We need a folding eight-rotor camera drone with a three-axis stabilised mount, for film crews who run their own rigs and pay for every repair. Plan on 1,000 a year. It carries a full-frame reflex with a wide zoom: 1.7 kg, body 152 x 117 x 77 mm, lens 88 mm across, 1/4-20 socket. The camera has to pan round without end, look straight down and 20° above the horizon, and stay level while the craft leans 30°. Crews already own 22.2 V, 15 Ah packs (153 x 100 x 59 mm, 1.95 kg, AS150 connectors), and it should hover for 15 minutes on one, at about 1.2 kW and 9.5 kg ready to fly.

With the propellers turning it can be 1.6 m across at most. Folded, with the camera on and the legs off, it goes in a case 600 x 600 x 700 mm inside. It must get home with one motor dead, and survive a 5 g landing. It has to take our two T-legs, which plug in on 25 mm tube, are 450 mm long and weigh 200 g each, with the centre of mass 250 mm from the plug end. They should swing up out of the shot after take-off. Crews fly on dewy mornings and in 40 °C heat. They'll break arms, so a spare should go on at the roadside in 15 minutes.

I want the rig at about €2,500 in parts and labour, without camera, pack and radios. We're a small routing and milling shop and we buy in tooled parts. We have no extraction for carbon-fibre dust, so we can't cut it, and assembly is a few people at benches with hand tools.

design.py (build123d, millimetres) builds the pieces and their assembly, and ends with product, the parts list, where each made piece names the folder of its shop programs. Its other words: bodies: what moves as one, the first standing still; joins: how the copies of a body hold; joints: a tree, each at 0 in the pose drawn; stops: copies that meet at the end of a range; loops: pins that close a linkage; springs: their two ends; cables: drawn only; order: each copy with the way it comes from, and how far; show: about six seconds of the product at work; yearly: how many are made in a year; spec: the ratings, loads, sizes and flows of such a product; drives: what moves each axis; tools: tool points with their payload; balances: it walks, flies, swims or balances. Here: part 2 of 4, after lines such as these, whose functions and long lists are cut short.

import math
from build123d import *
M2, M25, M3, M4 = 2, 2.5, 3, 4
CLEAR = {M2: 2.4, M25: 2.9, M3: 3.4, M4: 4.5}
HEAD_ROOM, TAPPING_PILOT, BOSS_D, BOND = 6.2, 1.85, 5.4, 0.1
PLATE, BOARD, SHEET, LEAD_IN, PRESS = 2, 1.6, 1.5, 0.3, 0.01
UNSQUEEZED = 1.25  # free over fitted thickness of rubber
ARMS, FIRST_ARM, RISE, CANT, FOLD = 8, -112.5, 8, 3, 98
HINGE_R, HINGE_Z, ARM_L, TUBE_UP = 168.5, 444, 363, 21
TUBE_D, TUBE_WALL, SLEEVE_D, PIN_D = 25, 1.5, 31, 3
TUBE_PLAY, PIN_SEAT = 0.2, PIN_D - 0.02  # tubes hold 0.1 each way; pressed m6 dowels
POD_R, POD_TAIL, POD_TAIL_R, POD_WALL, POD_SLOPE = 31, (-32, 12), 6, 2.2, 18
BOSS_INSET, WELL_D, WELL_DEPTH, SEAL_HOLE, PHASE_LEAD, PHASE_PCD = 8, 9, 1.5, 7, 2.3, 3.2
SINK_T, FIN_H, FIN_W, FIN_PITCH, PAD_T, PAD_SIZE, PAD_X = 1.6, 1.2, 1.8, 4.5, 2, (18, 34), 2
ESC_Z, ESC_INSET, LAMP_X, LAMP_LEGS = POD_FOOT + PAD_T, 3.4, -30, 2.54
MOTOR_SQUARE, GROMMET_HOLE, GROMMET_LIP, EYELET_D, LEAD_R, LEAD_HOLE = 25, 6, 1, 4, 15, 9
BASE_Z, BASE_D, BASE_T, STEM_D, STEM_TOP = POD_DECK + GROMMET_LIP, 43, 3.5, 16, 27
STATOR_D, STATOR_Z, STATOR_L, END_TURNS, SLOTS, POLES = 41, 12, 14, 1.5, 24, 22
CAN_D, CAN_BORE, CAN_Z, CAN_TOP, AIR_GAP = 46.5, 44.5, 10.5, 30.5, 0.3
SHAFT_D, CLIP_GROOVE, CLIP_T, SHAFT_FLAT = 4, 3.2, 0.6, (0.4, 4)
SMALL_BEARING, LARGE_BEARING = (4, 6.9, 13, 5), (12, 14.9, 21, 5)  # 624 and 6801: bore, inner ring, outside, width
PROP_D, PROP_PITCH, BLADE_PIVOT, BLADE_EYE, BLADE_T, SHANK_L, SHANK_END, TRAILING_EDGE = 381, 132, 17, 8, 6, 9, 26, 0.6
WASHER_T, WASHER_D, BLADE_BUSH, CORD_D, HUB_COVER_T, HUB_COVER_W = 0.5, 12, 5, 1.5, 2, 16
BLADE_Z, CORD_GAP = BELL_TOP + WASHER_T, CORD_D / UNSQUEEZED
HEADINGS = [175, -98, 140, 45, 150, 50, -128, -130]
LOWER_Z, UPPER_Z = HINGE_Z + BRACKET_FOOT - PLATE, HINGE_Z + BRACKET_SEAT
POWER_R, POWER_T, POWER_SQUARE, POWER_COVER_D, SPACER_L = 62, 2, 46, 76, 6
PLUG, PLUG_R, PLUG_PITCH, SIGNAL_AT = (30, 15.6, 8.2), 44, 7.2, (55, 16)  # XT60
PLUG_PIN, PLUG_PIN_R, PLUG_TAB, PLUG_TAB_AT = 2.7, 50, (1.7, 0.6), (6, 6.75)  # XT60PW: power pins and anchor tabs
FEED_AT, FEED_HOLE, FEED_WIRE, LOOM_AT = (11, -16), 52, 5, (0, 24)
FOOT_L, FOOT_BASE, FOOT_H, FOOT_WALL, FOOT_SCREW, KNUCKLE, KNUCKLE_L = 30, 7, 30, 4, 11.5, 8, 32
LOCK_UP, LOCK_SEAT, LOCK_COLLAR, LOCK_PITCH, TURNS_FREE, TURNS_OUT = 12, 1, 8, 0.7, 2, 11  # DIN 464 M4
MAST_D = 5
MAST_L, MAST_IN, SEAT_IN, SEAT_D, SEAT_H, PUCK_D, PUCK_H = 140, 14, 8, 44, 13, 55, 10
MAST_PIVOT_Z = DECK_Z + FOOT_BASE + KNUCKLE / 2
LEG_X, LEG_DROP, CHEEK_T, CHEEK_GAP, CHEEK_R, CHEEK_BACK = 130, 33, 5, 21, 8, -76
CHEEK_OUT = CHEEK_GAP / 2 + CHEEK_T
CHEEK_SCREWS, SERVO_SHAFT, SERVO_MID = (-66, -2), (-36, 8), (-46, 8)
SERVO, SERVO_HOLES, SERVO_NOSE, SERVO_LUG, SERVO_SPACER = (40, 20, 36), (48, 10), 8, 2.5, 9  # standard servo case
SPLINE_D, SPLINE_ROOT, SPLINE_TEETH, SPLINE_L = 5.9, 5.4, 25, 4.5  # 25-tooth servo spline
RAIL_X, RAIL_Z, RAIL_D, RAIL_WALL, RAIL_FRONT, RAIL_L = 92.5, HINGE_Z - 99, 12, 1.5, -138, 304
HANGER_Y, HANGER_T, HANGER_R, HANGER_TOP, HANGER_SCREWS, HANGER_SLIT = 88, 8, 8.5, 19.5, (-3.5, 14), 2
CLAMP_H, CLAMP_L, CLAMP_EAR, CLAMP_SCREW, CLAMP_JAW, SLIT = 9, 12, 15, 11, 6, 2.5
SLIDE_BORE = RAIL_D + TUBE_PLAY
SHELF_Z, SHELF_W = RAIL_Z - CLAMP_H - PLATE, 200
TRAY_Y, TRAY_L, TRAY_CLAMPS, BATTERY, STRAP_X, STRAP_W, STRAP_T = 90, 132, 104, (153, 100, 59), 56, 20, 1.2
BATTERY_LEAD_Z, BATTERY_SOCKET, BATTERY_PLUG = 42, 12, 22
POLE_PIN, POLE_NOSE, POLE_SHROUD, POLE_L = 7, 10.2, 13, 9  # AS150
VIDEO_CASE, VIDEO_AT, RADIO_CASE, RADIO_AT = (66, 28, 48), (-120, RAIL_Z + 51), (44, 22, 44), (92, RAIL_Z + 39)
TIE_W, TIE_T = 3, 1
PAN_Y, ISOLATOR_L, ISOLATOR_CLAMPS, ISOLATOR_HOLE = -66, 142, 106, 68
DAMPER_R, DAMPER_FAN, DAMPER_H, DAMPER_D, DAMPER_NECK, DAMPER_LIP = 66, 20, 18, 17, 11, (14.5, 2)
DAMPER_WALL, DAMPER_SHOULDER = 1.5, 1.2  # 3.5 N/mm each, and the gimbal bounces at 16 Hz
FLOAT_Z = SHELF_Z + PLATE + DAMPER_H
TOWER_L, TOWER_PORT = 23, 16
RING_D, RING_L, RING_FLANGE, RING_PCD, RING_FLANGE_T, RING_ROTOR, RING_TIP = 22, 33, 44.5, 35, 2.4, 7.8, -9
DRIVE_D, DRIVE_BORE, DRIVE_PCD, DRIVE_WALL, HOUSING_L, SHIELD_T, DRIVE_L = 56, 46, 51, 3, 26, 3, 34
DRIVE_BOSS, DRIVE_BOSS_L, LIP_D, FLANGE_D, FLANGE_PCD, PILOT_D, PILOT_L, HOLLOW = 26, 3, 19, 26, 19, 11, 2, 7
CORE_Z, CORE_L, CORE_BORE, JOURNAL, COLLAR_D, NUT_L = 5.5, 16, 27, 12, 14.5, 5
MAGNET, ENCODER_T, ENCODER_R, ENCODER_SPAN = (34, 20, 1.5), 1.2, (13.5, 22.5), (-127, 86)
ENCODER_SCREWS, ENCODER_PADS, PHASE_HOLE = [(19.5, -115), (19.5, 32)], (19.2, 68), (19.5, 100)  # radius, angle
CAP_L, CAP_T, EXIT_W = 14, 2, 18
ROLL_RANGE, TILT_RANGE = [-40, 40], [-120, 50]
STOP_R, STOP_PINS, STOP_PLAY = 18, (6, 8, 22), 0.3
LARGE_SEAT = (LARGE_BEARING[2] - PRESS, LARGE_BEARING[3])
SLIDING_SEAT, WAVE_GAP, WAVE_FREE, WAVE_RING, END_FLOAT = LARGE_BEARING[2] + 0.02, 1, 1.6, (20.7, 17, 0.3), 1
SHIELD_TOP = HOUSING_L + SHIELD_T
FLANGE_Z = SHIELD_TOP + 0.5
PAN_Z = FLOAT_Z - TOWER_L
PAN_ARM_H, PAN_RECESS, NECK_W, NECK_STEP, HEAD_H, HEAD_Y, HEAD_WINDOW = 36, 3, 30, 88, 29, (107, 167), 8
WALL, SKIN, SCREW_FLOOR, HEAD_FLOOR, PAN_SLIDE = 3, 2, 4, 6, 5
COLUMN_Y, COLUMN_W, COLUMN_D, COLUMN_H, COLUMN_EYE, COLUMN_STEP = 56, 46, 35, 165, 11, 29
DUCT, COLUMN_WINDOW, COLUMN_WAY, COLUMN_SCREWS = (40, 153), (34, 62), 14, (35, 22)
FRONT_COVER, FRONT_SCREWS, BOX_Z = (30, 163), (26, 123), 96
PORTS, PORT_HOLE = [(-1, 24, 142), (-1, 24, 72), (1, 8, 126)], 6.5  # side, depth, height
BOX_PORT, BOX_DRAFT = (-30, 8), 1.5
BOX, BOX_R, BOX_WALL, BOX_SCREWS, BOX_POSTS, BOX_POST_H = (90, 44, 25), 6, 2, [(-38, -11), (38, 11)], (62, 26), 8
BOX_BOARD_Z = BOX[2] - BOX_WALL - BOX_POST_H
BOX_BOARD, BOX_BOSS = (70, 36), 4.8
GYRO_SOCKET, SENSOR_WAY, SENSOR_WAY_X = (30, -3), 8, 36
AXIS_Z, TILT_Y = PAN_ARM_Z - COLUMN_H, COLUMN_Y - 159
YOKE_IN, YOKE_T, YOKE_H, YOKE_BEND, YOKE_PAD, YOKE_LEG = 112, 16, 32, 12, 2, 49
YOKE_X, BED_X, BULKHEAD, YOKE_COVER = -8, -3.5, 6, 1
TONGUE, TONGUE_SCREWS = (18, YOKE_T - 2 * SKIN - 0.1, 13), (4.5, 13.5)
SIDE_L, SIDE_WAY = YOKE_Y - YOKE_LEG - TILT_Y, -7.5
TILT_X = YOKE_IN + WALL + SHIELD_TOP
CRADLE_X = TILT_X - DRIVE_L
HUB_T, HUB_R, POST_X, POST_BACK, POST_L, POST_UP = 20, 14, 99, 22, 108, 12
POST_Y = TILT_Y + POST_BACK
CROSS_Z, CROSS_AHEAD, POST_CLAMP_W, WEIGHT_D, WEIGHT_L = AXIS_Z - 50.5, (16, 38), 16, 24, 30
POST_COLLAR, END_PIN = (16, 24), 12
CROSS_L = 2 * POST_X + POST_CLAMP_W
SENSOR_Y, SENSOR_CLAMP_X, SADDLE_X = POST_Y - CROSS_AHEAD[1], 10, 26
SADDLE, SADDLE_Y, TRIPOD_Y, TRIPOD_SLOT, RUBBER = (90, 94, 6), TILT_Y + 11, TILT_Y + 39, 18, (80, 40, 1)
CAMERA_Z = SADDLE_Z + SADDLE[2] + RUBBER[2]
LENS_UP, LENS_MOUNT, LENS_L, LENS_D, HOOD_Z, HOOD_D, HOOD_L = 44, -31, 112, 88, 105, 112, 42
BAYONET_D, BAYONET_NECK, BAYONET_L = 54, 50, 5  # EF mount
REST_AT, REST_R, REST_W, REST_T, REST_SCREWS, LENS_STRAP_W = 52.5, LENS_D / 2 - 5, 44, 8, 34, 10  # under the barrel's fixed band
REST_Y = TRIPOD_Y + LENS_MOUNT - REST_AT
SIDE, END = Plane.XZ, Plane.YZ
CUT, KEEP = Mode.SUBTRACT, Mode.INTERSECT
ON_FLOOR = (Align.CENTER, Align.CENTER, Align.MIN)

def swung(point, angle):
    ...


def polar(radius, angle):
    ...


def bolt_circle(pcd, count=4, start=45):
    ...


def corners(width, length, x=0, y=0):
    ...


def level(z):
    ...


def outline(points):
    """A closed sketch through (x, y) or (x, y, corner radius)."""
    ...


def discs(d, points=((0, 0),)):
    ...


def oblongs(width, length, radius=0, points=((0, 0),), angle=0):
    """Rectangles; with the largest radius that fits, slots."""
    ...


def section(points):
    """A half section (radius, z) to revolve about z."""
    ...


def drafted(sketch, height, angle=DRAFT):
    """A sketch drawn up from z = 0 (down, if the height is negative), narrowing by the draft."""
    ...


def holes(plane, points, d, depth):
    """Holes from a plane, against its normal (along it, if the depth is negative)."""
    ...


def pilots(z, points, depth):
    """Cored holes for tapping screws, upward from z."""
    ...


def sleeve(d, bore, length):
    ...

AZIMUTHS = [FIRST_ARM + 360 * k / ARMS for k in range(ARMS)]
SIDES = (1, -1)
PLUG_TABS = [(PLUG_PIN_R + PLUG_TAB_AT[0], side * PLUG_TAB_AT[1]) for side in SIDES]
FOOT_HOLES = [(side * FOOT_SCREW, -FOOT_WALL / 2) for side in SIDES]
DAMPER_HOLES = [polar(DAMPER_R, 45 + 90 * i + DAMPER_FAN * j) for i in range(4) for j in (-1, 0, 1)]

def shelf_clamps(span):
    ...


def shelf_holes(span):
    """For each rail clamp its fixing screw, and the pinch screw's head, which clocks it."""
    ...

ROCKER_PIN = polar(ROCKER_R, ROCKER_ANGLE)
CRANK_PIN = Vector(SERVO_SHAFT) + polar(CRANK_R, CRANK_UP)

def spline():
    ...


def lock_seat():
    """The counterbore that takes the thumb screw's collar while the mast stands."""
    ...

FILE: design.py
def make_mast_foot():
    """Two turns lift the collar out of its seat, and the screw then swings out through the slot."""
    half, pivot, slot = KNUCKLE / 2 + FOOT_WALL, FOOT_BASE + KNUCKLE / 2, CLEAR[M4]
    with BuildPart() as foot:
        with BuildSketch(SIDE.offset(-KNUCKLE / 2)):
            add(outline([(-FOOT_L / 2, 0), (FOOT_L / 2, 0), (FOOT_L / 2, FOOT_BASE), (half, FOOT_BASE, 2.2), (half, FOOT_H, 5),
                         (-half, FOOT_H, 2), (-half, FOOT_BASE, 2.2), (-FOOT_L / 2, FOOT_BASE)]))
            with BuildLine(mode=Mode.PRIVATE):
                swing = CenterArc((0, pivot), LOCK_UP, 25, 65)
            SlotArc(swing, slot, mode=CUT)
        extrude(amount=KNUCKLE + FOOT_WALL)
        bed = outline([(-KNUCKLE / 2, FOOT_BASE, 3), (FOOT_L, FOOT_BASE), (FOOT_L, 2 * FOOT_H), (-KNUCKLE / 2, 2 * FOOT_H)])
        extrude(SIDE * bed, KNUCKLE / 2, both=True, mode=CUT)
        add(lock_seat(), mode=CUT)
        holes(SIDE.offset(half), [(0, pivot)], M3 + 0.1, FOOT_WALL)
        holes(level(FOOT_BASE + 1), FOOT_HOLES, M3, FOOT_BASE + 1)
    return foot.part


def make_mast_knuckle():
    half = KNUCKLE / 2
    with BuildPart() as knuckle:
        extrude(SIDE * (discs(KNUCKLE) + oblongs(KNUCKLE, KNUCKLE_L, 0, [(0, KNUCKLE_L / 2)])), half, both=True)
        holes(SIDE.offset(half), [(0, 0)], M3 + 0.1, KNUCKLE)
        holes(SIDE.offset(half), [(0, LOCK_UP)], M4, KNUCKLE)
        holes(level(KNUCKLE_L), [(0, 0)], MAST_D + BOND, MAST_IN)
    return knuckle.part


def make_mast():
    with BuildPart() as mast:
        extrude(discs(MAST_D), MAST_L)
    return mast.part


def make_puck_seat():
    with BuildPart() as seat:
        revolve(section([(0, 0), (4, 0), (5, SEAT_H - 7), (10, SEAT_H - 3.5), (SEAT_D / 2, SEAT_H - 1), (SEAT_D / 2, SEAT_H), (0, SEAT_H)]))
        holes(level(0), [(0, 0)], MAST_D + BOND, -SEAT_IN)
    return seat.part


# ---------------------------------------------------------------- gimbal

DRIVE_HOLES, FLANGE_HOLES = bolt_circle(DRIVE_PCD), bolt_circle(FLANGE_PCD)
RING_HOLES = bolt_circle(RING_PCD, 3, 90)
ENCODER_HOLES = [polar(*p) for p in ENCODER_SCREWS]
# Stop pins: the roll and the tilt drive each use two of the shield's four holes
PIN_ARC = 2 * math.degrees(math.asin(PIN_D / 2 / STOP_R))
TILT_STOPS = [90 + TILT_RANGE[0] - PIN_ARC, 90 + TILT_RANGE[1] + PIN_ARC]
ROLL_PIN_ANGLE = 180
STOP_HOLES = [polar(STOP_R, a) for a in (*TILT_STOPS, ROLL_PIN_ANGLE + ROLL_RANGE[0] - PIN_ARC, ROLL_PIN_ANGLE + ROLL_RANGE[1] + PIN_ARC)]
ROLL_PIN, TILT_PIN = polar(STOP_R, ROLL_PIN_ANGLE), (0, STOP_R)
COLUMN_MID = COLUMN_Y + COLUMN_D / 2 - PAN_Y
UNDER_HOLES = [*(p for p in DRIVE_HOLES if p[1] < 0), *((side * COLUMN_SCREWS[0] / 2, HEAD_Y[0] + 5) for side in SIDES)]
FRONT_HOLES = corners(*FRONT_SCREWS, 0, sum(FRONT_COVER) / 2)
TONGUE_HOLES = [(YOKE_X + side * (YOKE_IN + YOKE_T / 2), y - YOKE_LEG) for side in SIDES for y in TONGUE_SCREWS]
SADDLE_HOLES = [(side * SADDLE_X, POST_Y - ahead + way * CLAMP_SCREW - SADDLE_Y) for ahead, way in zip(CROSS_AHEAD, SIDES) for side in SIDES]
REST_HOLES = [(side * REST_SCREWS / 2, REST_Y - SADDLE_Y) for side in SIDES]


def make_fixed_plate():
    with BuildPart() as plate:
        extrude(oblongs(SHELF_W, ISOLATOR_L, 6) - discs(ISOLATOR_HOLE), PLATE)
        extrude(oblongs(18, 72, 6, [(side * 82, 0) for side in SIDES]), PLATE, mode=CUT)
        holes(level(PLATE), bolt_circle(104, start=0), 22, PLATE)
        holes(level(PLATE), DAMPER_HOLES, DAMPER_NECK, PLATE)
        shelf_holes(ISOLATOR_CLAMPS)
    return plate.part


def make_floating_plate():
    half = ISOLATOR_L / 2
    with BuildPart() as plate:
        quarter = [(44, 0, 14), (half, 20, 6), (half, 38, 10), (38, half, 10), (20, half, 6)]
        extrude(outline([swung(p, 90 * i) for i in range(4) for p in quarter]), PLATE)
        holes(level(PLATE), [(0, 0)], 2 * HOLLOW, PLATE)
        holes(level(PLATE), DAMPER_HOLES, DAMPER_NECK, PLATE)
        holes(level(PLATE), DRIVE_HOLES, CLEAR[M25], PLATE)
        holes(level(PLATE), RING_HOLES, M4 + 0.2, PLATE)
    return plate.part


def damper_core(reach):
    """The ball's hollow and the bore through both necks."""
    bore, belly, top = DAMPER_NECK / 2 - DAMPER_WALL, DAMPER_D / 2 - DAMPER_WALL, DAMPER_H / 2 - DAMPER_SHOULDER - 1
    with BuildPart(mode=Mode.PRIVATE) as core:
        with BuildSketch(SIDE):
            with BuildLine():
                Polyline((bore, top), (bore, reach), (0, reach), (0, -reach), (bore, -reach), (bore, -top))
                ThreePointArc((bore, -top), (belly, 0), (bore, top))
            make_face()
        revolve()
    return core.part


def make_damper():
    neck, (lip, lip_t), top = DAMPER_NECK / 2, DAMPER_LIP, DAMPER_H / 2
    waist, tip = top - DAMPER_SHOULDER, top + PLATE + lip_t
    with BuildPart() as damper:
        with BuildSketch(SIDE):
            with BuildLine():
                end = [(neck, waist), (lip / 2, waist), (lip / 2, top), (neck, top), (neck, top + PLATE), (lip / 2, top + PLATE), (lip / 2 - 1, tip), (0, tip)]
                Polyline(*end, *[(r, -z) for r, z in reversed(end)])
                ThreePointArc((neck, -waist), (DAMPER_D / 2, 0), end[0])
            make_face()
        revolve()
        add(damper_core(tip), mode=CUT)
    return damper.part


def make_pan_tower():
    r, bore = DRIVE_D / 2, DRIVE_BORE / 2
    with BuildPart() as tower:
        revolve(section([(bore, 0), (r, 0), (r, TOWER_L - 0.5), (r - 0.5, TOWER_L), (bore, TOWER_L)]))
        holes(level(TOWER_L), DRIVE_HOLES, CLEAR[M25], TOWER_L)
        holes(SIDE.offset(r), [(0, TOWER_PORT)], HOLLOW, r)
    return tower.part


def make_drive_housing():
    seat, width = LARGE_SEAT
    r, bore, back = DRIVE_D / 2, DRIVE_BORE / 2, -DRIVE_BOSS_L
    with BuildPart() as housing:
        revolve(section([(seat / 2 + LEAD_IN, back), (DRIVE_BOSS / 2, back), (DRIVE_BOSS / 2, 0), (r - 0.5, 0), (r, 0.5), (r, HOUSING_L - 0.5), (r - 0.5, HOUSING_L),
                         (bore + LEAD_IN, HOUSING_L), (bore, HOUSING_L - LEAD_IN), (bore, CORE_Z), (bore - 1, CORE_Z), (bore - 1, DRIVE_WALL),
                         (LIP_D / 2, DRIVE_WALL), (LIP_D / 2, back + width), (seat / 2, back + width), (seat / 2, back + LEAD_IN)]))
        holes(level(HOUSING_L), DRIVE_HOLES, M25, 9)
        holes(level(0), DRIVE_HOLES, M25, -9)
        holes(level(0), ENCODER_HOLES, M2, -DRIVE_WALL)
        holes(level(0), [polar(*PHASE_HOLE)], 4.2, -DRIVE_WALL)
    return housing.part


def make_end_shield():
    """Its bearing slides in the seat, on a wave washer that preloads the pair and takes up the lengths of housing and rotor."""
    seat, width = SLIDING_SEAT, LARGE_BEARING[3] + WAVE_GAP
    r, spigot, floor = DRIVE_D / 2, DRIVE_BORE / 2 - 0.02, SHIELD_TOP - width
    with BuildPart() as shield:
        revolve(section([(LIP_D / 2, floor - 1), (DRIVE_BOSS / 2, floor - 1), (DRIVE_BOSS / 2, HOUSING_L - 1), (spigot - LEAD_IN, HOUSING_L - 1),
                         (spigot, HOUSING_L - 1 + LEAD_IN), (spigot, HOUSING_L), (r, HOUSING_L), (r, SHIELD_TOP), (seat / 2 + LEAD_IN, SHIELD_TOP),
                         (seat / 2, SHIELD_TOP - LEAD_IN), (seat / 2, floor), (LIP_D / 2, floor)]))
        holes(level(SHIELD_TOP), DRIVE_HOLES, CLEAR[M25], SHIELD_T)
        holes(level(SHIELD_TOP), STOP_HOLES, PIN_SEAT, SHIELD_T + 1)
    return shield.part


def flange_section(journal=JOURNAL, shoulder=SHIELD_TOP):
    """The output end that the drive shafts and the idler shaft share."""
    pilot, top = PILOT_D / 2 - 0.02, DRIVE_L + PILOT_L
    return [(journal / 2, shoulder), (COLLAR_D / 2, shoulder), (COLLAR_D / 2, FLANGE_Z), (FLANGE_D / 2, FLANGE_Z), (FLANGE_D / 2, DRIVE_L),
            (pilot, DRIVE_L), (pilot, top - LEAD_IN), (pilot - LEAD_IN, top), (HOLLOW / 2, top)]


def make_drive_shaft():
    """Its tail has an M12 x 1 thread, with a relief under the rear bearing."""
    r, tail = JOURNAL / 2, -DRIVE_BOSS_L - NUT_L
    with BuildPart() as shaft:
        revolve(section([(HOLLOW / 2, tail), (r - 0.6, tail), (r, tail + 0.6), (r, -DRIVE_BOSS_L - 0.5), (r - 0.7, -DRIVE_BOSS_L - 0.5),
                         (r - 0.7, 1.5 - DRIVE_BOSS_L), (r, 1.5 - DRIVE_BOSS_L), *flange_section()]))
        holes(level(DRIVE_L), FLANGE_HOLES, M3, DRIVE_L - FLANGE_Z)
    return shaft.part


def make_idler_shaft():
    """The tilt's floating end: its bearing is pressed on it and slides 1 either way in the arm, and so takes the width of the camera's bed."""
    r, shoulder = (JOURNAL + PRESS) / 2, SHIELD_TOP - END_FLOAT
    end = shoulder - LARGE_BEARING[3] - 1
    with BuildPart() as shaft:
        revolve(section([(HOLLOW / 2, end), (r - LEAD_IN, end), (r, end + LEAD_IN), *flange_section(2 * r, shoulder)]))
        holes(level(DRIVE_L), FLANGE_HOLES, M3, DRIVE_L - FLANGE_Z)
    return shaft.part


def make_ring_nut():
    """Its nose bears on the rear bearing; it carries the encoder's magnet and takes a pin spanner."""
    _, bore, thick = MAGNET
    with BuildPart() as nut:
        revolve(section([(JOURNAL / 2, 0), (COLLAR_D / 2, 0), (COLLAR_D / 2, 1), (bore / 2 - 0.03, 1), (bore / 2 - 0.03, 1 + thick),
                         (FLANGE_D / 2, 1 + thick), (FLANGE_D / 2, NUT_L), (JOURNAL / 2, NUT_L)]))
        holes(level(NUT_L), bolt_circle(17, 2, 0), 2.1, 2.5)
    return nut.part


def make_encoder_board():
    """Its parts face away from the housing, so its y runs against the drive's."""
    first, last = ENCODER_SPAN
    with BuildPart() as board:
        gap = outline([(0, 0), *(polar(DRIVE_D, -a) for a in (last, (first + last) / 2 + 180, first))])
        extrude(discs(2 * ENCODER_R[1]) - discs(2 * ENCODER_R[0]) - gap, ENCODER_T)
        holes(level(ENCODER_T), [(x, -y) for x, y in ENCODER_HOLES], M2 + 0.2, ENCODER_T)
    return board.part


def make_encoder_cap():
    r, bore = DRIVE_D / 2, DRIVE_BORE / 2
    with BuildPart() as cap:
        revolve(section([(bore, 0), (r - 0.5, 0), (r, -0.5), (r, -CAP_L), (0, -CAP_L), (0, CAP_T - CAP_L), (bore, CAP_T - CAP_L)]))
        extrude(oblongs(EXIT_W, r, 0, [(0, r)]), CAP_T + 1 - CAP_L, mode=CUT)
        holes(level(0), DRIVE_HOLES, CLEAR[M25], CAP_L)
    return cap.part


def pan_arm_plan(end):
    neck, head = NECK_W / 2, COLUMN_W / 2
    with BuildSketch(mode=Mode.PRIVATE) as plan:
        half = [(neck, 0), (neck, HEAD_Y[0] - 10, 8), (head, HEAD_Y[0], 4), (head, end, 3)]
        add(outline([*half, *[(-p[0], *p[1:]) for p in reversed(half)]]))
        Circle(DRIVE_D / 2)
        fillet([v for v in plan.vertices() if abs(abs(v.X) - neck) < 0.01 and v.Y < DRIVE_D / 2], 16)
    return plan.sketch


def column_slot():
    return extrude(oblongs(CLEAR[M3], CLEAR[M3] + 2 * PAN_SLIDE, M3), HEAD_FLOOR + 0.5, mode=Mode.PRIVATE)


def make_pan_arm():
    """The column slides in the slots of its head to balance the pan."""
    top, half, bore, floor = PAN_ARM_H + PAN_RECESS, NECK_W / 2 - SKIN, DRIVE_D - 2 * SKIN, SCREW_FLOOR
    wells = [(side * COLUMN_SCREWS[0] / 2, sum(HEAD_Y) / 2 + 3) for side in SIDES]
    with BuildPart() as arm:
        extrude(pan_arm_plan(HEAD_Y[1]), top)
        extrude(level(HEAD_H) * oblongs(2 * COLUMN_W, HEAD_Y[1], 0, [(0, NECK_STEP + HEAD_Y[1] / 2)]), top, mode=CUT)
        holes(level(top), [(0, 0)], bore, PAN_RECESS)
        # Cable duct, open below, with a boss for each of the two cover screws under the drive
        extrude(oblongs(2 * half, HEAD_Y[1] - SKIN, 6, [(0, (HEAD_Y[1] - SKIN) / 2)]), HEAD_H - SKIN, mode=CUT)
        with BuildSketch() as room:
            add(discs(bore) - discs(7, UNDER_HOLES[:2]))
            fillet([v for v in room.vertices() if v.Y < -1], 5.5)
            add(oblongs(2 * half, NECK_STEP - SKIN, 6, [(0, (NECK_STEP - SKIN) / 2)]))
        extrude(amount=PAN_ARM_H - floor, mode=CUT)
        extrude(oblongs(2 * half, NECK_STEP - DRIVE_D / 2 - 2 * SKIN, 6, [(0, (NECK_STEP + DRIVE_D / 2) / 2)]), top - SKIN, mode=CUT)
        holes(level(PAN_ARM_H), [(0, 0)], PILOT_D, floor)
        holes(level(PAN_ARM_H), FLANGE_HOLES, CLEAR[M3], floor)
        # Wells and slots for the column's screws
        extrude(level(HEAD_FLOOR) * oblongs(HEAD_ROOM + 0.4, HEAD_Y[1] - HEAD_Y[0] - 11, HEAD_ROOM, wells), HEAD_H, mode=CUT)
        add([Pos(x, y) * column_slot() for x, y in corners(*COLUMN_SCREWS, 0, COLUMN_MID)], mode=CUT)
        for side in SIDES:
            holes(END.offset(side * COLUMN_W / 2), [(COLUMN_MID + way * COLUMN_SCREWS[1] / 2, HEAD_H / 2) for way in SIDES], HEAD_WINDOW, side * WALL)
        holes(level(0), UNDER_HOLES, M25, -7)
    return arm.part


def make_pan_arm_cover():
    with BuildPart() as cover:
        extrude(pan_arm_plan(COLUMN_Y - PAN_Y - PAN_SLIDE - 0.5), SHEET)
        holes(level(SHEET), UNDER_HOLES, CLEAR[M25], SHEET)
    return cover.part


def make_column():
    """From the roll axis on its front face."""
    half = COLUMN_W / 2
    with BuildPart() as column:
        with BuildSketch(SIDE) as front:
            Rectangle(COLUMN_W, COLUMN_H, align=(Align.CENTER, Align.MIN))
            Circle(DRIVE_D / 2)
            fillet([v for v in front.vertices() if abs(abs(v.X) - half) < 0.01 and v.Y < DRIVE_D / 2], 16)
        extrude(amount=-COLUMN_D)
        extrude(SIDE.offset(-COLUMN_EYE) * oblongs(2 * DRIVE_D, 2 * COLUMN_STEP), -COLUMN_D, mode=CUT)
        holes(SIDE, [(0, 0)], DRIVE_BORE, COLUMN_EYE)
        extrude(SIDE * oblongs(COLUMN_W - 2 * SKIN, DUCT[1] - DUCT[0], 6, [(0, sum(DUCT) / 2)]), SKIN - COLUMN_D, mode=CUT)
        extrude(SIDE * oblongs(EXIT_W, DUCT[0], 0, [(0, COLUMN_STEP)]), -COLUMN_EYE - CAP_L + CAP_T + 1, mode=CUT)
        extrude(SIDE * oblongs(*COLUMN_WINDOW, 6, [(0, BOX_Z)]), -COLUMN_D, mode=CUT)
        holes(SIDE, DRIVE_HOLES, CLEAR[M25], COLUMN_EYE)
        holes(SIDE, FRONT_HOLES, M25, 7)
        holes(SIDE.offset(-COLUMN_D), [(-y, BOX_Z - x) for x, y in BOX_SCREWS], CLEAR[M2], -SKIN)
        holes(level(COLUMN_H), corners(*COLUMN_SCREWS, 0, COLUMN_D / 2), M3, 9)
        holes(level(COLUMN_H), [(0, COLUMN_D / 2)], COLUMN_WAY, COLUMN_H - DUCT[1])
        for side, y, z in PORTS:
            holes(END.offset(side * half), [(y, z)], PORT_HOLE, side * SKIN)
    return column.part


def make_column_cover():
    with BuildPart() as cover:
        extrude(oblongs(COLUMN_W - 1, FRONT_COVER[1] - FRONT_COVER[0], 4), SHEET)
        holes(level(SHEET), corners(*FRONT_SCREWS), CLEAR[M25], SHEET)
    return cover.part


BOX_SIDE = Pos(BOX_PORT[0], BOX[1] / 2) * Rot(BOX_DRAFT, 0, 0) * Pos(0, 0, BOX_PORT[1]) * Rot(-90, 0, 0)


def make_board_box(machined=True):
    """A plugged port in its side lets a programming lead in."""
    length, width, height = BOX
    with BuildPart() as box:
        add(drafted(oblongs(length, width, BOX_R), height, BOX_DRAFT))
        fillet(box.faces().sort_by(Axis.Z)[-1].edges(), 3)
        add(drafted(oblongs(length - 2 * BOX_WALL, width - 2 * BOX_WALL, BOX_R - BOX_WALL), height - BOX_WALL, BOX_DRAFT), mode=CUT)
        fillet(box.faces().filter_by(Plane.XY).sort_by(Axis.Z)[1].edges(), 1)
        for x, y in BOX_SCREWS:
            add(Pos(x, y, height - 1) * drafted(discs(BOX_BOSS), 1 - height))
            add(Pos(x + math.copysign(2.8, x), y, height - 1.5) * drafted(oblongs(5.6, 1.4), 3.5 - height))
        for x, y in corners(*BOX_POSTS):
            add(Pos(x, y, height - BOX_WALL) * drafted(discs(BOX_BOSS), -BOX_POST_H))
        pilots(0, BOX_SCREWS, 9)
        pilots(BOX_BOARD_Z, corners(*BOX_POSTS), BOX_POST_H + 0.5)
        if machined:
            holes(Plane(BOX_SIDE).offset(0.5), [(0, 0)], PORT_HOLE, BOX_WALL + 1)
    return box.part


def box_board():
    with BuildPart() as board:
        extrude(oblongs(*BOX_BOARD, 2), BOARD)
        holes(level(BOARD), corners(*BOX_POSTS), CLEAR[M2], BOARD)
    return board.part


def make_gimbal_board():
    return box_board()


def make_gyro_board():
    return box_board()


def yoke_band(inset):
    """The beam's plan, from the roll flange's face, narrowed on both sides by the inset."""
    left, right = (YOKE_X + side * (YOKE_IN + YOKE_T - inset) for side in SIDES)
    back, front, end, width = -YOKE_PAD - inset, inset - YOKE_PAD - YOKE_T, -YOKE_LEG, YOKE_T - 2 * inset
    wide, tight = YOKE_BEND + YOKE_T - inset, YOKE_BEND + inset
    pad = [] if inset else [(FLANGE_D / 2 + 16, back, 8), (FLANGE_D / 2 + 8, 0), (-FLANGE_D / 2 - 8, 0), (-FLANGE_D / 2 - 16, back, 8)]
    return outline([(left, end), (left, back, wide), *pad, (right, back, wide), (right, end), (right + width, end), (right + width, front, tight),
                    (left - width, front, tight), (left - width, end)])


def make_yoke_beam():
    """A bulkhead beside the flange keeps the section square and holds the stop pin."""
    with BuildPart() as beam:
        extrude(yoke_band(0), YOKE_H / 2, both=True)
        with BuildSketch(level(-YOKE_H / 2)) as channel:
            add(yoke_band(SKIN) - oblongs(BULKHEAD, 2 * YOKE_LEG, 0, [(ROLL_PIN[0], 0)]))
            fillet([v for v in channel.vertices() if abs(v.X - ROLL_PIN[0]) < BULKHEAD], 4.5)
        extrude(amount=YOKE_H - SKIN, mode=CUT)
        holes(SIDE, [(0, 0)], PILOT_D, -YOKE_PAD - SKIN)
        holes(SIDE, FLANGE_HOLES, CLEAR[M3], -YOKE_PAD - SKIN)
        holes(SIDE, [ROLL_PIN], PIN_SEAT, -YOKE_PAD - YOKE_T)
        holes(SIDE.offset(YOKE_PAD + YOKE_T), FLANGE_HOLES, HEAD_ROOM, SKIN)
        holes(level(YOKE_H / 2), TONGUE_HOLES, CLEAR[M3], SKIN)
    return beam.part


def make_yoke_cover():
    """Bonded on over the leads, it closes the beam into a tube that is stiff in torsion."""
    with BuildPart() as cover:
        extrude(yoke_band(0), YOKE_COVER)
    return cover.part


def side_arm(eye):
    """A yoke arm's outline, without its tongue: from the tilt axis on its inner face, z outward, y toward the beam, x down on the left and up on the right."""
    with BuildSketch(mode=Mode.PRIVATE) as side:
        Rectangle(YOKE_H, SIDE_L, align=(Align.CENTER, Align.MIN))
        Circle(eye / 2)
        if eye > YOKE_H:
            fillet([v for v in side.vertices() if abs(abs(v.X) - YOKE_H / 2) < 0.01 and v.Y < eye / 2], 16)
    return side.sketch


def tongue(up):
    length, width, height = TONGUE
    top = up * (YOKE_H / 2 - SKIN)
    with BuildPart(mode=Mode.PRIVATE) as body:
        extrude(level(YOKE_T / 2) * oblongs(height, length, 0, [(top - up * height / 2, SIDE_L + length / 2)]), width / 2, both=True)
        holes(END.offset(top), [(SIDE_L + y, YOKE_T / 2) for y in TONGUE_SCREWS], M3, up * 8)
    return body.part


def tongue_reliefs(up):
    """Run-outs for the cutter beside the tongue; the lower one lets the leads through."""
    top, low = up * (YOKE_H / 2 - SKIN), up * (YOKE_H / 2 - SKIN - TONGUE[2])
    return oblongs(9, 9, 3.2, [(top + up * 4.5, SIDE_L + 1)]) + oblongs(13, 9, 3.2, [(low - up * 6.5, SIDE_L + 1)])


def motor_seat():
    """The room for the tilt drive."""
    return extrude(level(WALL) * (discs(DRIVE_D + 0.6) + oblongs(DRIVE_D + 14, DRIVE_D, 0, [(0, -3)])), YOKE_T, mode=Mode.PRIVATE)


def motor_duct():
    """The way of the leads from the beam to the tilt drive."""
    start, end = DRIVE_D / 2 + 4, SIDE_L - 8
    plan = oblongs(YOKE_H - 2 * WALL, end - start, 4, [(0, (start + end) / 2)]) + oblongs(9, 24, 0, [(-SIDE_WAY, end + 2)])
    return extrude(level(WALL) * plan, YOKE_T, mode=Mode.PRIVATE)


def make_motor_arm():
    with BuildPart() as arm:
        extrude(side_arm(DRIVE_D) - tongue_reliefs(-1), YOKE_T)
        add(tongue(-1))
        add([motor_seat(), motor_duct()], mode=CUT)
        holes(level(WALL), [(0, 0)], FLANGE_D + 2, WALL)
        holes(level(WALL), DRIVE_HOLES, CLEAR[M25], WALL)
        holes(level(WALL), [(-x, y) for x, y in STOP_HOLES[:2]], PIN_D + 0.1, WALL)
    return arm.part


def make_idler_arm(boring_stock=0):
    seat, width = SLIDING_SEAT, LARGE_BEARING[3] + 2 * END_FLOAT
    start = YOKE_H / 2 + 2
    with BuildPart() as arm:
        extrude(side_arm(YOKE_H) - tongue_reliefs(1), YOKE_T)
        add(tongue(1))
        extrude(oblongs(YOKE_H - 2 * WALL, SIDE_L - 8 - start, 4, [(0, (SIDE_L - 8 + start) / 2)]), YOKE_T - WALL, mode=CUT)
        holes(level(0), [(0, 0)], FLANGE_D + 1, -WALL - END_FLOAT)
        holes(level(0), [(0, 0)], seat - 2 * boring_stock, -WALL - width)
        holes(level(0), [(0, 0)], LIP_D, -YOKE_T)
    return arm.part


def make_cradle_hub():
    """From the tilt axis on the flange's face, z toward the camera, y to the rear."""
    post = (POST_BACK, CRADLE_X - POST_X)
    with BuildPart() as hub:
        extrude(outline([(-HUB_R, -HUB_R, HUB_R - 1), (HUB_R, -HUB_R, HUB_R - 1), (HUB_R, 6, 10), (POST_UP, 12, 10), (POST_UP, POST_BACK + CLAMP_H, 3),
                         (-POST_UP, POST_BACK + CLAMP_H, 3), (-POST_UP, 12, 10), (-HUB_R, 6, 10)]), HUB_T)
        holes(level(HUB_T), [(0, 0)], PILOT_D, HUB_T)
        holes(level(HUB_T), FLANGE_HOLES, CLEAR[M3], HUB_T)
        holes(level(HUB_T), FLANGE_HOLES, HEAD_ROOM, HUB_T - 4)
        holes(END.offset(HUB_R), [post], SLIDE_BORE, 2 * HUB_R)
        holes(level(HUB_T), [(0, POST_BACK)], PIN_SEAT, HUB_T)
        holes(level(0), [TILT_PIN], PIN_SEAT, -post[1])
    return hub.part


def make_post():
    with BuildPart() as post:
        extrude(level(POST_UP) * (discs(RAIL_D) - discs(RAIL_D - 2 * RAIL_WALL)), -POST_L)
        holes(END.offset(RAIL_D), [(0, 0), (0, POST_UP - POST_L + END_PIN)], PIN_D + BOND, 2 * RAIL_D)
    return post.part


def make_post_clamp():
    """From the post's axis at the height of the cross tubes; it slides on the post to balance the tilt."""
    half, nose = POST_CLAMP_W / 2, -CROSS_AHEAD[1] - CLAMP_H
    with BuildPart() as clamp:
        extrude(END * outline([(nose, -CLAMP_H, 8.5), (CLAMP_EAR, -CLAMP_H, 3), (CLAMP_EAR, CLAMP_H, 3), (nose, CLAMP_H, 8.5)]), half, both=True)
        holes(END.offset(half), [(-y, 0) for y in CROSS_AHEAD], SLIDE_BORE, POST_CLAMP_W)
        holes(level(CLAMP_H), [(0, 0)], SLIDE_BORE, 2 * CLAMP_H)
        extrude(oblongs(SLIT, CLAMP_EAR + 2, 0, [(0, CLAMP_EAR / 2 + 1)]), CLAMP_H, both=True, mode=CUT)
        holes(END, [(CLAMP_SCREW, 0)], CLEAR[M3], -half)
        holes(END, [(CLAMP_SCREW, 0)], M3, half)
    return clamp.part


def make_cross_tube():
    return sleeve(RAIL_D, RAIL_D - 2 * RAIL_WALL, CROSS_L)


def post_end(d, length):
    """Pinned through its post, it catches the camera's bed if the clamps slip."""
    r, bore = d / 2, SLIDE_BORE / 2
    with BuildPart() as collar:
        revolve(section([(bore, 0), (r - 1, 0), (r, 1), (r, length - 1), (r - 1, length), (bore, length)]))
        holes(END.offset(r), [(0, END_PIN)], PIN_SEAT, d)
    return collar.part


def make_trim_weight():
    return post_end(WEIGHT_D, WEIGHT_L)


def make_post_collar():
    return post_end(*POST_COLLAR)


def make_camera_plate():
    width, length, thick = SADDLE
    with BuildPart() as plate:
        half = [(width / 2, length / 2, 8), (width / 2, -length / 2, 8), (REST_W / 2, -length / 2, 4.2), (REST_W / 2, REST_Y - SADDLE_Y - 9, 3)]
        extrude(outline([*half, *[(-p[0], *p[1:]) for p in reversed(half)]]), thick)
        extrude(oblongs(6.6, TRIPOD_SLOT, 3.3, [(0, TRIPOD_Y - SADDLE_Y)]), thick, mode=CUT)  # 1/4-20 UNC camera screw
        extrude(oblongs(34, 38, 5, [(0, -17)]) + oblongs(26, 20, 5, [(side * 24, 27) for side in SIDES])
                + oblongs(16, 28, 5, [(side * 31, -13) for side in SIDES]), thick, mode=CUT)
        holes(level(thick), SADDLE_HOLES, CLEAR[M3], thick)
        holes(level(thick), SADDLE_HOLES, HEAD_ROOM, thick - PLATE)
        holes(level(0), REST_HOLES, CLEAR[M3], -thick)
        holes(level(0), REST_HOLES, HEAD_ROOM, -M3)
    return plate.part


def make_lens_rest():
    """The lens is strapped into it, so that the camera can neither nod nor turn on its screw."""
    axis = RUBBER[2] + LENS_UP
    with BuildPart() as rest:
        extrude(SIDE * (oblongs(REST_W, 12, 0, [(0, 6)]) - discs(2 * REST_R, [(0, axis)])), REST_T / 2, both=True)
        holes(level(0), bolt_circle(REST_SCREWS, 2, 0), M3, -7)
    return rest.part


def make_camera_pad():
    with BuildPart() as pad:
        extrude(oblongs(*RUBBER[:2], 5) - oblongs(9, TRIPOD_SLOT + 2, 4), RUBBER[2])
    return pad.part


def make_sensor_plate():
    with BuildPart() as plate:
        extrude(oblongs(*BOX[:2], BOX_R), PLATE)
        holes(level(PLATE), [(x, -y) for x, y in BOX_SCREWS], CLEAR[M2], PLATE)
        holes(level(PLATE), [(side * SENSOR_CLAMP_X, -CLAMP_SCREW) for side in SIDES], M3 + 0.2, PLATE)
        holes(level(PLATE), [(SENSOR_WAY_X, CLAMP_SCREW)], SENSOR_WAY, PLATE)
    return plate.part


# ---------------------------------------------------------------- bought parts

CAP_HEADS = {M2: (3.8, 1.5), M25: (4.5, 2), M3: (5.5, 2.5), M4: (7, 3)}  # ISO 4762: head, key
BUTTON_HEADS = {M25: (4.7, 1.4, 1.5), M3: (5.7, 1.65, 2)}  # ISO 7380: head, height, key
LOCK_NUTS = {M3: (5.5, 2.4, 4), M4: (7, 3.2, 5)}  # ISO 10511: flats, hexagon, height


def hexagon(flats):
    return outline(bolt_circle(flats / math.cos(math.pi / 6), 6, 0))


def cap_screw(d, length):
    head, key = CAP_HEADS[d]
    with BuildPart() as screw:
        revolve(section([(0, -length), (d / 2, -length), (d / 2, 0), (head / 2, 0), (head / 2, d), (0, d)]))
        extrude(level(d) * hexagon(key), -d / 2, mode=CUT)
    return screw.part


def button_screw(d, length):
    head, height, key = BUTTON_HEADS[d]
    with BuildPart() as screw:
        revolve(section([(0, -length), (d / 2, -length), (d / 2, 0), (head / 2, 0), (head / 2, 0.4), (d / 2, height), (0, height)]))
        extrude(level(height) * hexagon(key), -1, mode=CUT)
    return screw.part


def tapping_screw(length):
    with BuildPart() as screw:
        revolve(section([(0, -length), (0.2, -length), (1.1, 1.8 - length), (1.1, 0), (2.1, 0), (2.1, 1), (1.4, 1.8), (0, 1.8)]))
    return screw.part


def set_screw(d, length):
    with BuildPart() as screw:
        extrude(discs(d), -length)
        extrude(hexagon(d / 2), -2, mode=CUT)
    return screw.part


def thumb_screw(d, length, head, height, collar=0):
    with BuildPart() as screw:
        extrude(level(collar) * (discs(head) - discs(1.2, bolt_circle(head, 12))), height - collar)
        extrude(discs(2 * d), height)
        extrude(discs(d), -length)
    return screw.part


def lock_nut(d):
    flats, body, height = LOCK_NUTS[d]
    with BuildPart() as nut:
        extrude(hexagon(flats), body)
        extrude(discs(flats - 0.4), height)
        holes(level(height), [(0, 0)], d, height)
    return nut.part


def dowel(length):
    with BuildPart() as pin:
        extrude(discs(PIN_D), length)
        chamfer(pin.edges().filter_by(GeomType.CIRCLE), LEAD_IN)
    return pin.part


def bearing_rings(sizes):
    bore, inner, outside, width = sizes
    return sleeve(inner, bore, width), sleeve(outside, inner + 0.3, width)


def case(sizes, radius=3):
    """A cased module with the seam of its lid."""
    width, length, height = sizes
    with BuildPart() as module:
        extrude(oblongs(width, length, radius), height)
        chamfer(module.faces().sort_by(Axis.Z)[-1].edges(), 1)
        extrude(level(height - 4) * (oblongs(width + 1, length + 1, radius) - oblongs(width - 1, length - 1, radius - 0.5)), 0.6, mode=CUT)
    return module.part


def make_stator():
    core = STATOR_D / 2 - 9
    with BuildPart() as stator:
        with BuildSketch(level(STATOR_Z)):
            Circle(STATOR_D / 2)
            Circle(STEM_D / 2, mode=CUT)
            with PolarLocations(core + 5, SLOTS, 180 / SLOTS):
                Rectangle(10, 0.6, mode=CUT)
        extrude(amount=STATOR_L)
        with BuildSketch(level(STATOR_Z - END_TURNS)):
            with PolarLocations(core + 4.5, SLOTS):
                Rectangle(7, 2.4)
        extrude(amount=STATOR_L + 2 * END_TURNS)
    return stator.part


def make_magnet_can():
    bore = STATOR_D / 2 + AIR_GAP
    with BuildPart() as can:
        extrude(level(CAN_Z) * (discs(CAN_D) - discs(CAN_BORE)), CAN_TOP - CAN_Z)
        with BuildSketch(level(STATOR_Z)):
            with PolarLocations(bore + 0.9, POLES):
                Rectangle(1.8, 4.8)
        extrude(amount=STATOR_L)
    return can.part


def make_e_clip():
    with BuildPart() as clip:
        extrude(discs(7) - discs(CLIP_GROOVE) - oblongs(4, 2.7, 0, [(2, 0)]), CLIP_T)
    return clip.part


def make_blade_o_ring():
    """Squeezed under the hub cover, it presses the friction washers on the blade."""
    with BuildPart() as ring:
        revolve(SIDE * discs(CORD_D, [((BLADE_BUSH + CORD_D) / 2, 0)]))
    return ring.part


def make_grommet(hole, bore, wall):
    neck, lip, free = hole / 2, hole / 2 + 1, GROMMET_LIP * UNSQUEEZED
    with BuildPart() as grommet:
        revolve(section([(bore / 2, free), (lip, free), (lip, 0), (neck, 0), (neck, -wall), (lip, -wall), (lip, -wall - free), (bore / 2, -wall - free)]))
    return grommet.part


def make_eyelet():
    """The motor's screw clamps it; its length sets the grommet's squeeze."""
    with BuildPart() as eyelet:
        extrude(discs(EYELET_D) - discs(M3 + 0.1), POD_WALL + 2 * GROMMET_LIP)
        extrude(discs(GROMMET_HOLE + 2) - discs(M3 + 0.1), -WASHER_T)
    return eyelet.part


def make_cable_bush(hole, bore, length):
    neck, lip = hole / 2 + 0.15, hole / 2 + 1.9
    with BuildPart() as bush:
        revolve(section([(bore / 2, -length), (neck, -length), (neck, 0), (lip, 0), (lip, PILOT_L), (bore / 2, PILOT_L, 1.5)]))
    return bush.part


def make_lead_grommet():
    """It is pushed into the arm's tube and grips the leads."""
    with BuildPart() as grommet:
        extrude(END * (discs(TUBE_D - 2 * TUBE_WALL + 0.6) - oblongs(11.5, 6.5, 2.5, [(0, -4.6)])), 3, both=True)
    return grommet.part

def make_lead_seal():
    """It closes the deck round the three phase leads; its upper lip lies under a hole of the motor's base."""
    neck, lip, low = SEAL_HOLE / 2, LEAD_HOLE / 2 - 0.3, -POD_WALL - GROMMET_LIP
    with BuildPart() as seal:
        revolve(section([(0, GROMMET_LIP), (lip, GROMMET_LIP), (lip, 0), (neck + 0.3, 0), (neck + 0.3, -POD_WALL), (lip, -POD_WALL), (neck, low), (0, low)]))
        holes(level(GROMMET_LIP), bolt_circle(PHASE_PCD, 3, -120), PHASE_LEAD, GROMMET_LIP - low)
    return seal.part


def make_lamp():
    with BuildPart() as lamp:
        revolve(section([(0, 0), (1.9, 0), (1.9, 1), (1.5, 1), (1.5, 5.2, 1.4), (0, 5.2)]))
        extrude(oblongs(0.5, 0.5, 0, bolt_circle(LAMP_LEGS, 2, 0)), -4)
    return lamp.part


def make_thermal_pad():
    with BuildPart() as pad:
        extrude(level(PAD_T) * oblongs(*PAD_SIZE), -PAD_T * UNSQUEEZED)
    return pad.part


def make_arm_plug():
    length, width, height = PLUG
    with BuildPart() as plug:
        extrude(END * outline([(-width / 2, 0), (width / 2 - 2.5, 0), (width / 2, 2.5), (width / 2, height - 2.5), (width / 2 - 2.5, height), (-width / 2, height)]), length)
        extrude(discs(PLUG_PIN - 0.2, [(PLUG_PIN_R - PLUG_R, side * PLUG_PITCH / 2) for side in SIDES]), -POWER_T - 1)
        extrude(level(-POWER_T - 1) * oblongs(PLUG_TAB[0] - 0.5, PLUG_TAB[1] - 0.2, 0, [(x - PLUG_R, y) for x, y in PLUG_TABS]), height)
    return plug.part


def make_rail_cap():
    with BuildPart() as cap:
        revolve(section([(0, 3), (HANGER_R, 3, 3), (HANGER_R, -10, 1), (RAIL_D / 2 - 0.2, -10), (RAIL_D / 2 - 0.2, 0), (0, 0)]))
    return cap.part


def make_port_plug():
    r = PORT_HOLE / 2
    with BuildPart() as plug:
        revolve(section([(0, 6), (5.5, 6, 3), (5.5, 0), (r, 0), (r, -SKIN), (r + 0.6, -SKIN), (r - 0.5, -SKIN - 2), (0, -SKIN - 2)]))
    return plug.part


def make_servo_case():
    """From the shaft, on the face of its lugs."""
    length, width, height = SERVO
    mid = (SERVO_MID[0] - SERVO_SHAFT[0], 0)
    with BuildPart() as servo:
        extrude(level(SERVO_NOSE) * oblongs(length, width, 2, [mid]), -height)
        extrude(oblongs(SERVO_HOLES[0] + 7, width - 2, 2, [mid]), -SERVO_LUG)
        holes(level(0), corners(*SERVO_HOLES, *mid), 4.2, SERVO_LUG)
        holes(level(SERVO_NOSE), [(0, 0)], 6, 8)
    return servo.part


def make_servo_shaft():
    with BuildPart() as shaft:
        extrude(discs(SPLINE_D + 0.05), SERVO_NOSE)
        extrude(level(SERVO_NOSE) * spline(), SPLINE_L)
    return shaft.part


def pole(male, way=1):
    """Half section of an AS150 contact over its mated length: a pin set back in its shroud, or a socket in its nose."""
    pin, nose, shroud = POLE_PIN / 2, POLE_NOSE / 2, POLE_SHROUD / 2
    shrouded = [(0, POLE_L - 1), (pin, POLE_L - 1), (pin, 0), (nose + 0.1, 0), (nose + 0.1, POLE_L), (shroud, POLE_L)]
    socket = [(0, 0), (pin, 0), (pin, POLE_L), (nose, POLE_L), (nose, 0), (shroud, 0)]
    return [(r, way * z) for r, z in (shrouded if male else socket)]


def make_battery():
    """Its plus is a socket and its minus a pin, so that crossed leads neither mate nor touch."""
    width, length, height = BATTERY
    stub = BATTERY_SOCKET - POLE_L
    with BuildPart() as battery:
        Box(width, length, height, align=ON_FLOOR)
        fillet(battery.edges(), 4)
        for side in SIDES:
            contact = revolve(section([*pole(side < 0), (POLE_SHROUD / 2, -stub), (0, -stub)]), mode=Mode.PRIVATE)
            add(SIDE.offset(length / 2 + stub) * Pos(side * FEED_AT[0], BATTERY_LEAD_Z) * contact)
    return battery.part


def battery_connector(male):
    r = POLE_SHROUD / 2
    with BuildPart() as plug:
        revolve(section([*pole(male, -1), (r, BATTERY_PLUG - 5), (r - 2, BATTERY_PLUG), (0, BATTERY_PLUG)]))
    return plug.part


def band(inner, thick, width):
    with BuildPart() as strap:
        extrude(offset(inner, thick, mode=Mode.PRIVATE) - inner, width / 2, both=True)
    return strap.part


def make_battery_strap():
    half, top = BATTERY[1] / 2, PLATE + BATTERY[2]
    return band(outline([(-half, 0), (half, 0), (half, top, 4), (-half, top, 4)]), STRAP_T, STRAP_W)


def make_lens_strap():
    """Round the lens and the camera plate's tongue."""
    half, low = REST_W / 2, -LENS_UP - RUBBER[2] - SADDLE[2]
    x, z = polar(REST_R, math.degrees(math.atan2(low, half) + math.acos(REST_R / math.hypot(half, low))))
    with BuildSketch() as loop:
        with BuildLine():
            Polyline((-x, z), (-half, low), (half, low), (x, z))
            ThreePointArc((x, z), (0, REST_R), (-x, z))
        make_face()
    return band(loop.sketch, STRAP_T, LENS_STRAP_W)


def make_long_tie():
    """Round the video transmitter and the hanger behind it."""
    half, depth = VIDEO_CASE[0] / 2, VIDEO_CASE[1]
    edge = HANGER_R - RAIL_X - VIDEO_AT[0]
    return band(outline([(-half, 0), (-half, -depth, 3), (half, -depth), (edge, 0), (edge, HANGER_T), (edge - 23, HANGER_T)]), TIE_T, TIE_W)


def make_short_tie():
    """Round the transmitter's case, over the long tie."""
    depth, half = VIDEO_CASE[1], VIDEO_CASE[2] / 2
    return band(outline([(0, -half), (0, half), (-depth, half), (-depth - TIE_T, TIE_W), (-depth - TIE_T, -TIE_W), (-depth, -half)]), TIE_T, TIE_W)


def make_puck():
    r = PUCK_D / 2
    with BuildPart() as puck:
        revolve(section([(0, 0), (r - 2, 0), (r, 2), (r, 5, 2), (r - 10, PUCK_H, 10), (0, PUCK_H)]))
    return puck.part


def make_slip_ring():
    with BuildPart() as ring:
        extrude(discs(RING_D), RING_L)
        extrude(discs(RING_FLANGE), RING_FLANGE_T)
        holes(level(RING_FLANGE_T), RING_HOLES, 5.5, RING_FLANGE_T)
        holes(level(0), [(0, 0)], RING_ROTOR + 0.1, -RING_L / 2)
    return ring.part


def make_slip_ring_rotor():
    with BuildPart() as rotor:
        extrude(level(RING_TIP) * discs(RING_ROTOR), RING_L / 2 - RING_TIP)
    return rotor.part


def make_ring_sleeve():
    """It turns the slip ring with the pan shaft, and gives if the two are out of line."""
    tail, top = DRIVE_BOSS_L + NUT_L - TOWER_L - PLATE, RING_TIP + 6
    grip, spigot, bore, outside = RING_ROTOR / 2 - 0.15, HOLLOW / 2 + 0.15, HOLLOW / 2 - 0.5, RING_ROTOR / 2 + 1.5
    with BuildPart() as coupling:
        revolve(section([(bore, tail - 6), (spigot, tail - 6), (spigot, tail), (outside, tail), (outside, top), (grip, top), (grip, RING_TIP - 1), (bore, RING_TIP - 1)]))
    return coupling.part


def make_drive_stator():
    with BuildPart() as stator:
        extrude(level(CORE_Z) * (discs(DRIVE_BORE - 0.04) - discs(CORE_BORE)), CORE_L)
        with BuildSketch(level(CORE_Z - END_TURNS)):
            with PolarLocations(CORE_BORE / 2 + 4.5, 18):
                Rectangle(6.5, 4.4)
        extrude(amount=CORE_L + 2 * END_TURNS)
    return stator.part


def make_drive_rotor():
    width = LARGE_BEARING[3]
    low, high, r, hub = width - DRIVE_BOSS_L, SHIELD_TOP - width, CORE_BORE / 2 - 0.5, COLLAR_D / 2
    bore = JOURNAL / 2 + 0.02
    with BuildPart() as rotor:
        revolve(section([(bore, low), (hub, low), (hub, CORE_Z), (r, CORE_Z), (r, CORE_Z + CORE_L), (hub, CORE_Z + CORE_L), (hub, high), (bore, high)]))
    return rotor.part


def make_wave_washer():
    """At its free height."""
    outside, bore, thick = WAVE_RING
    reach, rise = outside / 2 + 0.2, (WAVE_FREE - thick) / 2
    with BuildPart() as washer:
        with BuildSketch(SIDE):
            with BuildLine():
                for side in SIDES:
                    ThreePointArc((-reach, side * thick / 2 - rise), (0, side * thick / 2 + rise), (reach, side * thick / 2 - rise))
                    Line((side * reach, -thick / 2 - rise), (side * reach, thick / 2 - rise))
            make_face()
        extrude(amount=reach, both=True)
        extrude(discs(outside) - discs(bore), WAVE_FREE, both=True, mode=KEEP)
    return washer.part


def make_idler_cap():
    r = LIP_D / 2 + 0.1
    with BuildPart() as cap:
        revolve(section([(0, 1), (r + 1.5, 1, 0.6), (r + 1.5, 0), (r, 0), (r, -3.5), (r - 0.5, -4), (r - 1.5, -4), (r - 1.5, 0), (0, 0)]))
    return cap.part


def bayonet():
    """The lens's spigot with its three lugs."""
    with BuildPart(mode=Mode.PRIVATE) as spigot:
        extrude(discs(BAYONET_NECK), -BAYONET_L)
        extrude(level(-BAYONET_L) * (discs(BAYONET_D) & discs(22, bolt_circle(BAYONET_D, 3))), BAYONET_L / 2)
    return spigot.part


def make_camera():
    """From its tripod socket; 152 x 117 x 77."""
    with BuildPart() as camera:
        plan = outline([(64, 23, 12), (-88, 23, 12), (-88, -50, 17), (-52, -50, 15), (-46, -20, 6), (64, -20, 14)])
        extrude(plan, 100)
        shoulders = outline([(-90, 0), (66, 0), (66, 82, 12), (36, 95, 20), (-44, 95, 30), (-90, 85, 14)])
        extrude(SIDE * shoulders, 60, both=True, mode=KEEP)
        extrude(END * outline([(25, 0, 6), (25, 96, 12), (-24, 96, 20), (-52, 78, 10), (-52, 0, 6)]), 100, both=True, mode=KEEP)
        # Prism, mirror box and mount
        prism = [(76, 76, 57, 12, -6), (96, 66, 59, 12, -7), (107, 48, 48, 12, -3), (113, 30, 34, 9, 2)]
        loft([level(z) * oblongs(width, depth, radius, [(0, y)]) for z, width, depth, radius, y in prism])
        extrude(SIDE * discs(76, [(0, LENS_UP)]), -LENS_MOUNT)
        holes(SIDE.offset(-LENS_MOUNT), [(0, LENS_UP)], 78, -10)
        add(Pos(0, LENS_MOUNT, LENS_UP) * Rot(90, 0, 0) * bayonet(), mode=CUT)
        # Hot shoe, mode dial, shutter button, eyepiece, screen, rear dial, port flap
        extrude(level(113) * (oblongs(21, 20, 0, [(0, 5)]) - oblongs(14, 18, 0, [(0, 7)])), 4)
        extrude(level(84) * discs(22, [(48, 3)]), 16)
        extrude(level(78) * discs(11, [(-69, -37)]), 12)
        extrude(SIDE * oblongs(38, 22, 6, [(0, 94)]), -27)
        extrude(SIDE * oblongs(76, 54, 3, [(6, 42)]), -24.5)
        extrude(SIDE * discs(28, [(-54, 36)]), -25.5)
        extrude(END * oblongs(15, 50, 3, [(2, 42)]), 65)
        holes(level(0), [(0, 0)], 6.35, -7)  # 1/4-20 UNC
    return camera.part


def make_lens():
    r, glass, hood = LENS_D / 2, make_lens_glass(), make_lens_hood()
    with BuildPart() as lens:
        revolve(section([(0, 0), (r - 10, 0), (r - 5, 10), (r - 5, 22), (r - 3.5, 23), (r - 3.5, 42), (r - 5, 43), (r - 5, 62), (r - 3, 63), (r - 3, 84),
                         (r - 4, 85), (r - 4, 94), (r, 100), (r, LENS_L), (r - 3, LENS_L), (r - 3, LENS_L - 3), (r - 11, LENS_L - 3),
                         (r - 11, LENS_L - 5), (r - 20, LENS_L - 7), (r - 20, LENS_L - 14), (0, LENS_L - 14)]))
        add(bayonet())
        add([glass, Pos(0, 0, HOOD_Z) * hood], mode=CUT)
    return lens.part


def make_lens_glass():
    r = LENS_D / 2 - 18
    with BuildPart() as glass:
        with BuildSketch(SIDE):
            with BuildLine():
                Polyline((0, LENS_L - 3), (0, LENS_L - 14), (r, LENS_L - 14), (r, LENS_L - 11))
                RadiusArc((r, LENS_L - 11), (0, LENS_L - 3), -46.25)
            make_face()
        revolve()
    return glass.part


def make_lens_hood():
    r, rim = LENS_D / 2, HOOD_D / 2
    with BuildPart() as hood:
        revolve(section([(r, 0), (r + 3, 0), (r + 3, 6), (rim - 4, 13, 8), (rim, HOOD_L), (rim - 1.6, HOOD_L), (rim - 5.5, 14, 7), (r, 7)]))
        # Long petals above and below, short ones at the sides
        edge = [(HOOD_L + 1, 27, 12), (20, 39, 4), (38, 62)]
        petals = [(-1, 62), (-1, -62), *[(p[0], -p[1], *p[2:]) for p in reversed(edge)], *edge]
        extrude(SIDE * outline([(p[1], p[0], *p[2:]) for p in petals]), HOOD_D, both=True, mode=KEEP)
        extrude(oblongs(16, 3, 0, bolt_circle(LENS_D - 1, 2, 90)), 2)
    return hood.part


# ---------------------------------------------------------------- places

FLIP, TO_FRONT, TO_REAR, TO_LEFT, TO_RIGHT = Rot(180, 0, 0), Rot(90, 0, 0), Rot(-90, 0, 0), Rot(0, 90, 0), Rot(0, -90, 0)
HOME = Location()
HANDS = [1 - 2 * (k % 2) for k in range(ARMS)]
STATIONS = [Rot(0, 0, a) * Pos(HINGE_R, 0, HINGE_Z) for a in AZIMUTHS]
RAISED = [s * Rot(0, -RISE, 0) for s in STATIONS]
PODS = [a * Pos(ARM_L, 0, TUBE_UP) * Rot(hand * CANT, 0, 0) for a, hand in zip(RAISED, HANDS)]
ROTORS = [p * Rot(0, 0, heading - a) for p, heading, a in zip(PODS, HEADINGS, AZIMUTHS)]
BLADES = [[r * Rot(0, 0, turn) * Pos(BLADE_PIVOT, 0, BLADE_Z) for turn in (0, 180)] for r in ROTORS]
HANGERS = [Pos(x, y, RAIL_Z) * Rot(0, 0, 180 * (x < 0)) for x, y in corners(2 * RAIL_X, 2 * HANGER_Y)]
LEGS = [Rot(0, 0, turn) * Pos(LEG_X, 0, LOWER_Z - LEG_DROP) for turn in (0, 180)]
SERVOS = [leg * Pos(SERVO_SHAFT[0], -CHEEK_OUT - SERVO_SPACER, SERVO_SHAFT[1]) * TO_REAR for leg in LEGS]
LINK_ANGLE = math.degrees(math.atan2(CRANK_PIN.Y - ROCKER_PIN[1], CRANK_PIN.X - ROCKER_PIN[0]))
LINKS = [leg * TO_FRONT * Pos(*ROCKER_PIN) * Rot(0, 0, LINK_ANGLE) for leg in LEGS]
MAST_CHEEK = Pos(0, -KNUCKLE / 2 - FOOT_WALL, MAST_PIVOT_Z) * TO_FRONT
RAIL_CLAMPS = [Pos(0, y, RAIL_Z) * clamp for y, span in ((TRAY_Y, TRAY_CLAMPS), (PAN_Y, ISOLATOR_CLAMPS)) for clamp in shelf_clamps(span)]
CLAMPS = [*(Pos(BED_X + side * SADDLE_X, POST_Y - ahead, CROSS_Z) * Rot(0, 0, 90 * way) * FLIP for ahead, way in zip(CROSS_AHEAD, SIDES) for side in SIDES),
          *(Pos(BED_X + side * SENSOR_CLAMP_X, SENSOR_Y, CROSS_Z) * Rot(0, 0, -90) for side in SIDES)]
PAN = Pos(0, PAN_Y, PAN_Z) * FLIP
ROLL = Pos(0, COLUMN_Y, AXIS_Z) * TO_FRONT
TILT = Pos(YOKE_X + TILT_X, TILT_Y, AXIS_Z) * TO_RIGHT
IDLER = Pos(YOKE_X - TILT_X, TILT_Y, AXIS_Z) * TO_LEFT
DRIVES = [PAN, ROLL, TILT]
BEARINGS = [*(d * Pos(0, 0, z) for d in DRIVES for z in (-DRIVE_BOSS_L, SHIELD_TOP - LARGE_BEARING[3])), IDLER * Pos(0, 0, SHIELD_TOP - LARGE_BEARING[3] - END_FLOAT)]
SLIP_RING = Pos(0, PAN_Y, FLOAT_Z + PLATE)
POSTS = [Pos(YOKE_X + side * POST_X, POST_Y) for side in SIDES]
POST_ENDS = [post * Pos(0, 0, AXIS_Z + POST_UP - POST_L) for post in POSTS]
SENSOR_PLATE = Pos(BED_X, SENSOR_Y, CROSS_Z - CLAMP_H - PLATE)
BOXES = [Pos(0, COLUMN_Y + COLUMN_D, AXIS_Z + BOX_Z) * TO_REAR * Rot(0, 0, 90), SENSOR_PLATE * FLIP * Rot(0, 0, 180)]
BOX_BOARDS = [box * Rot(0, 0, turn) * Pos(0, 0, BOX_BOARD_Z) * FLIP for box, turn in zip(BOXES, (0, 180))]
CAMERA = Pos(BED_X, TRIPOD_Y, CAMERA_Z)
LENS = CAMERA * Pos(0, LENS_MOUNT, LENS_UP) * TO_FRONT
HANGER_FRONT = -HANGER_Y - HANGER_T / 2
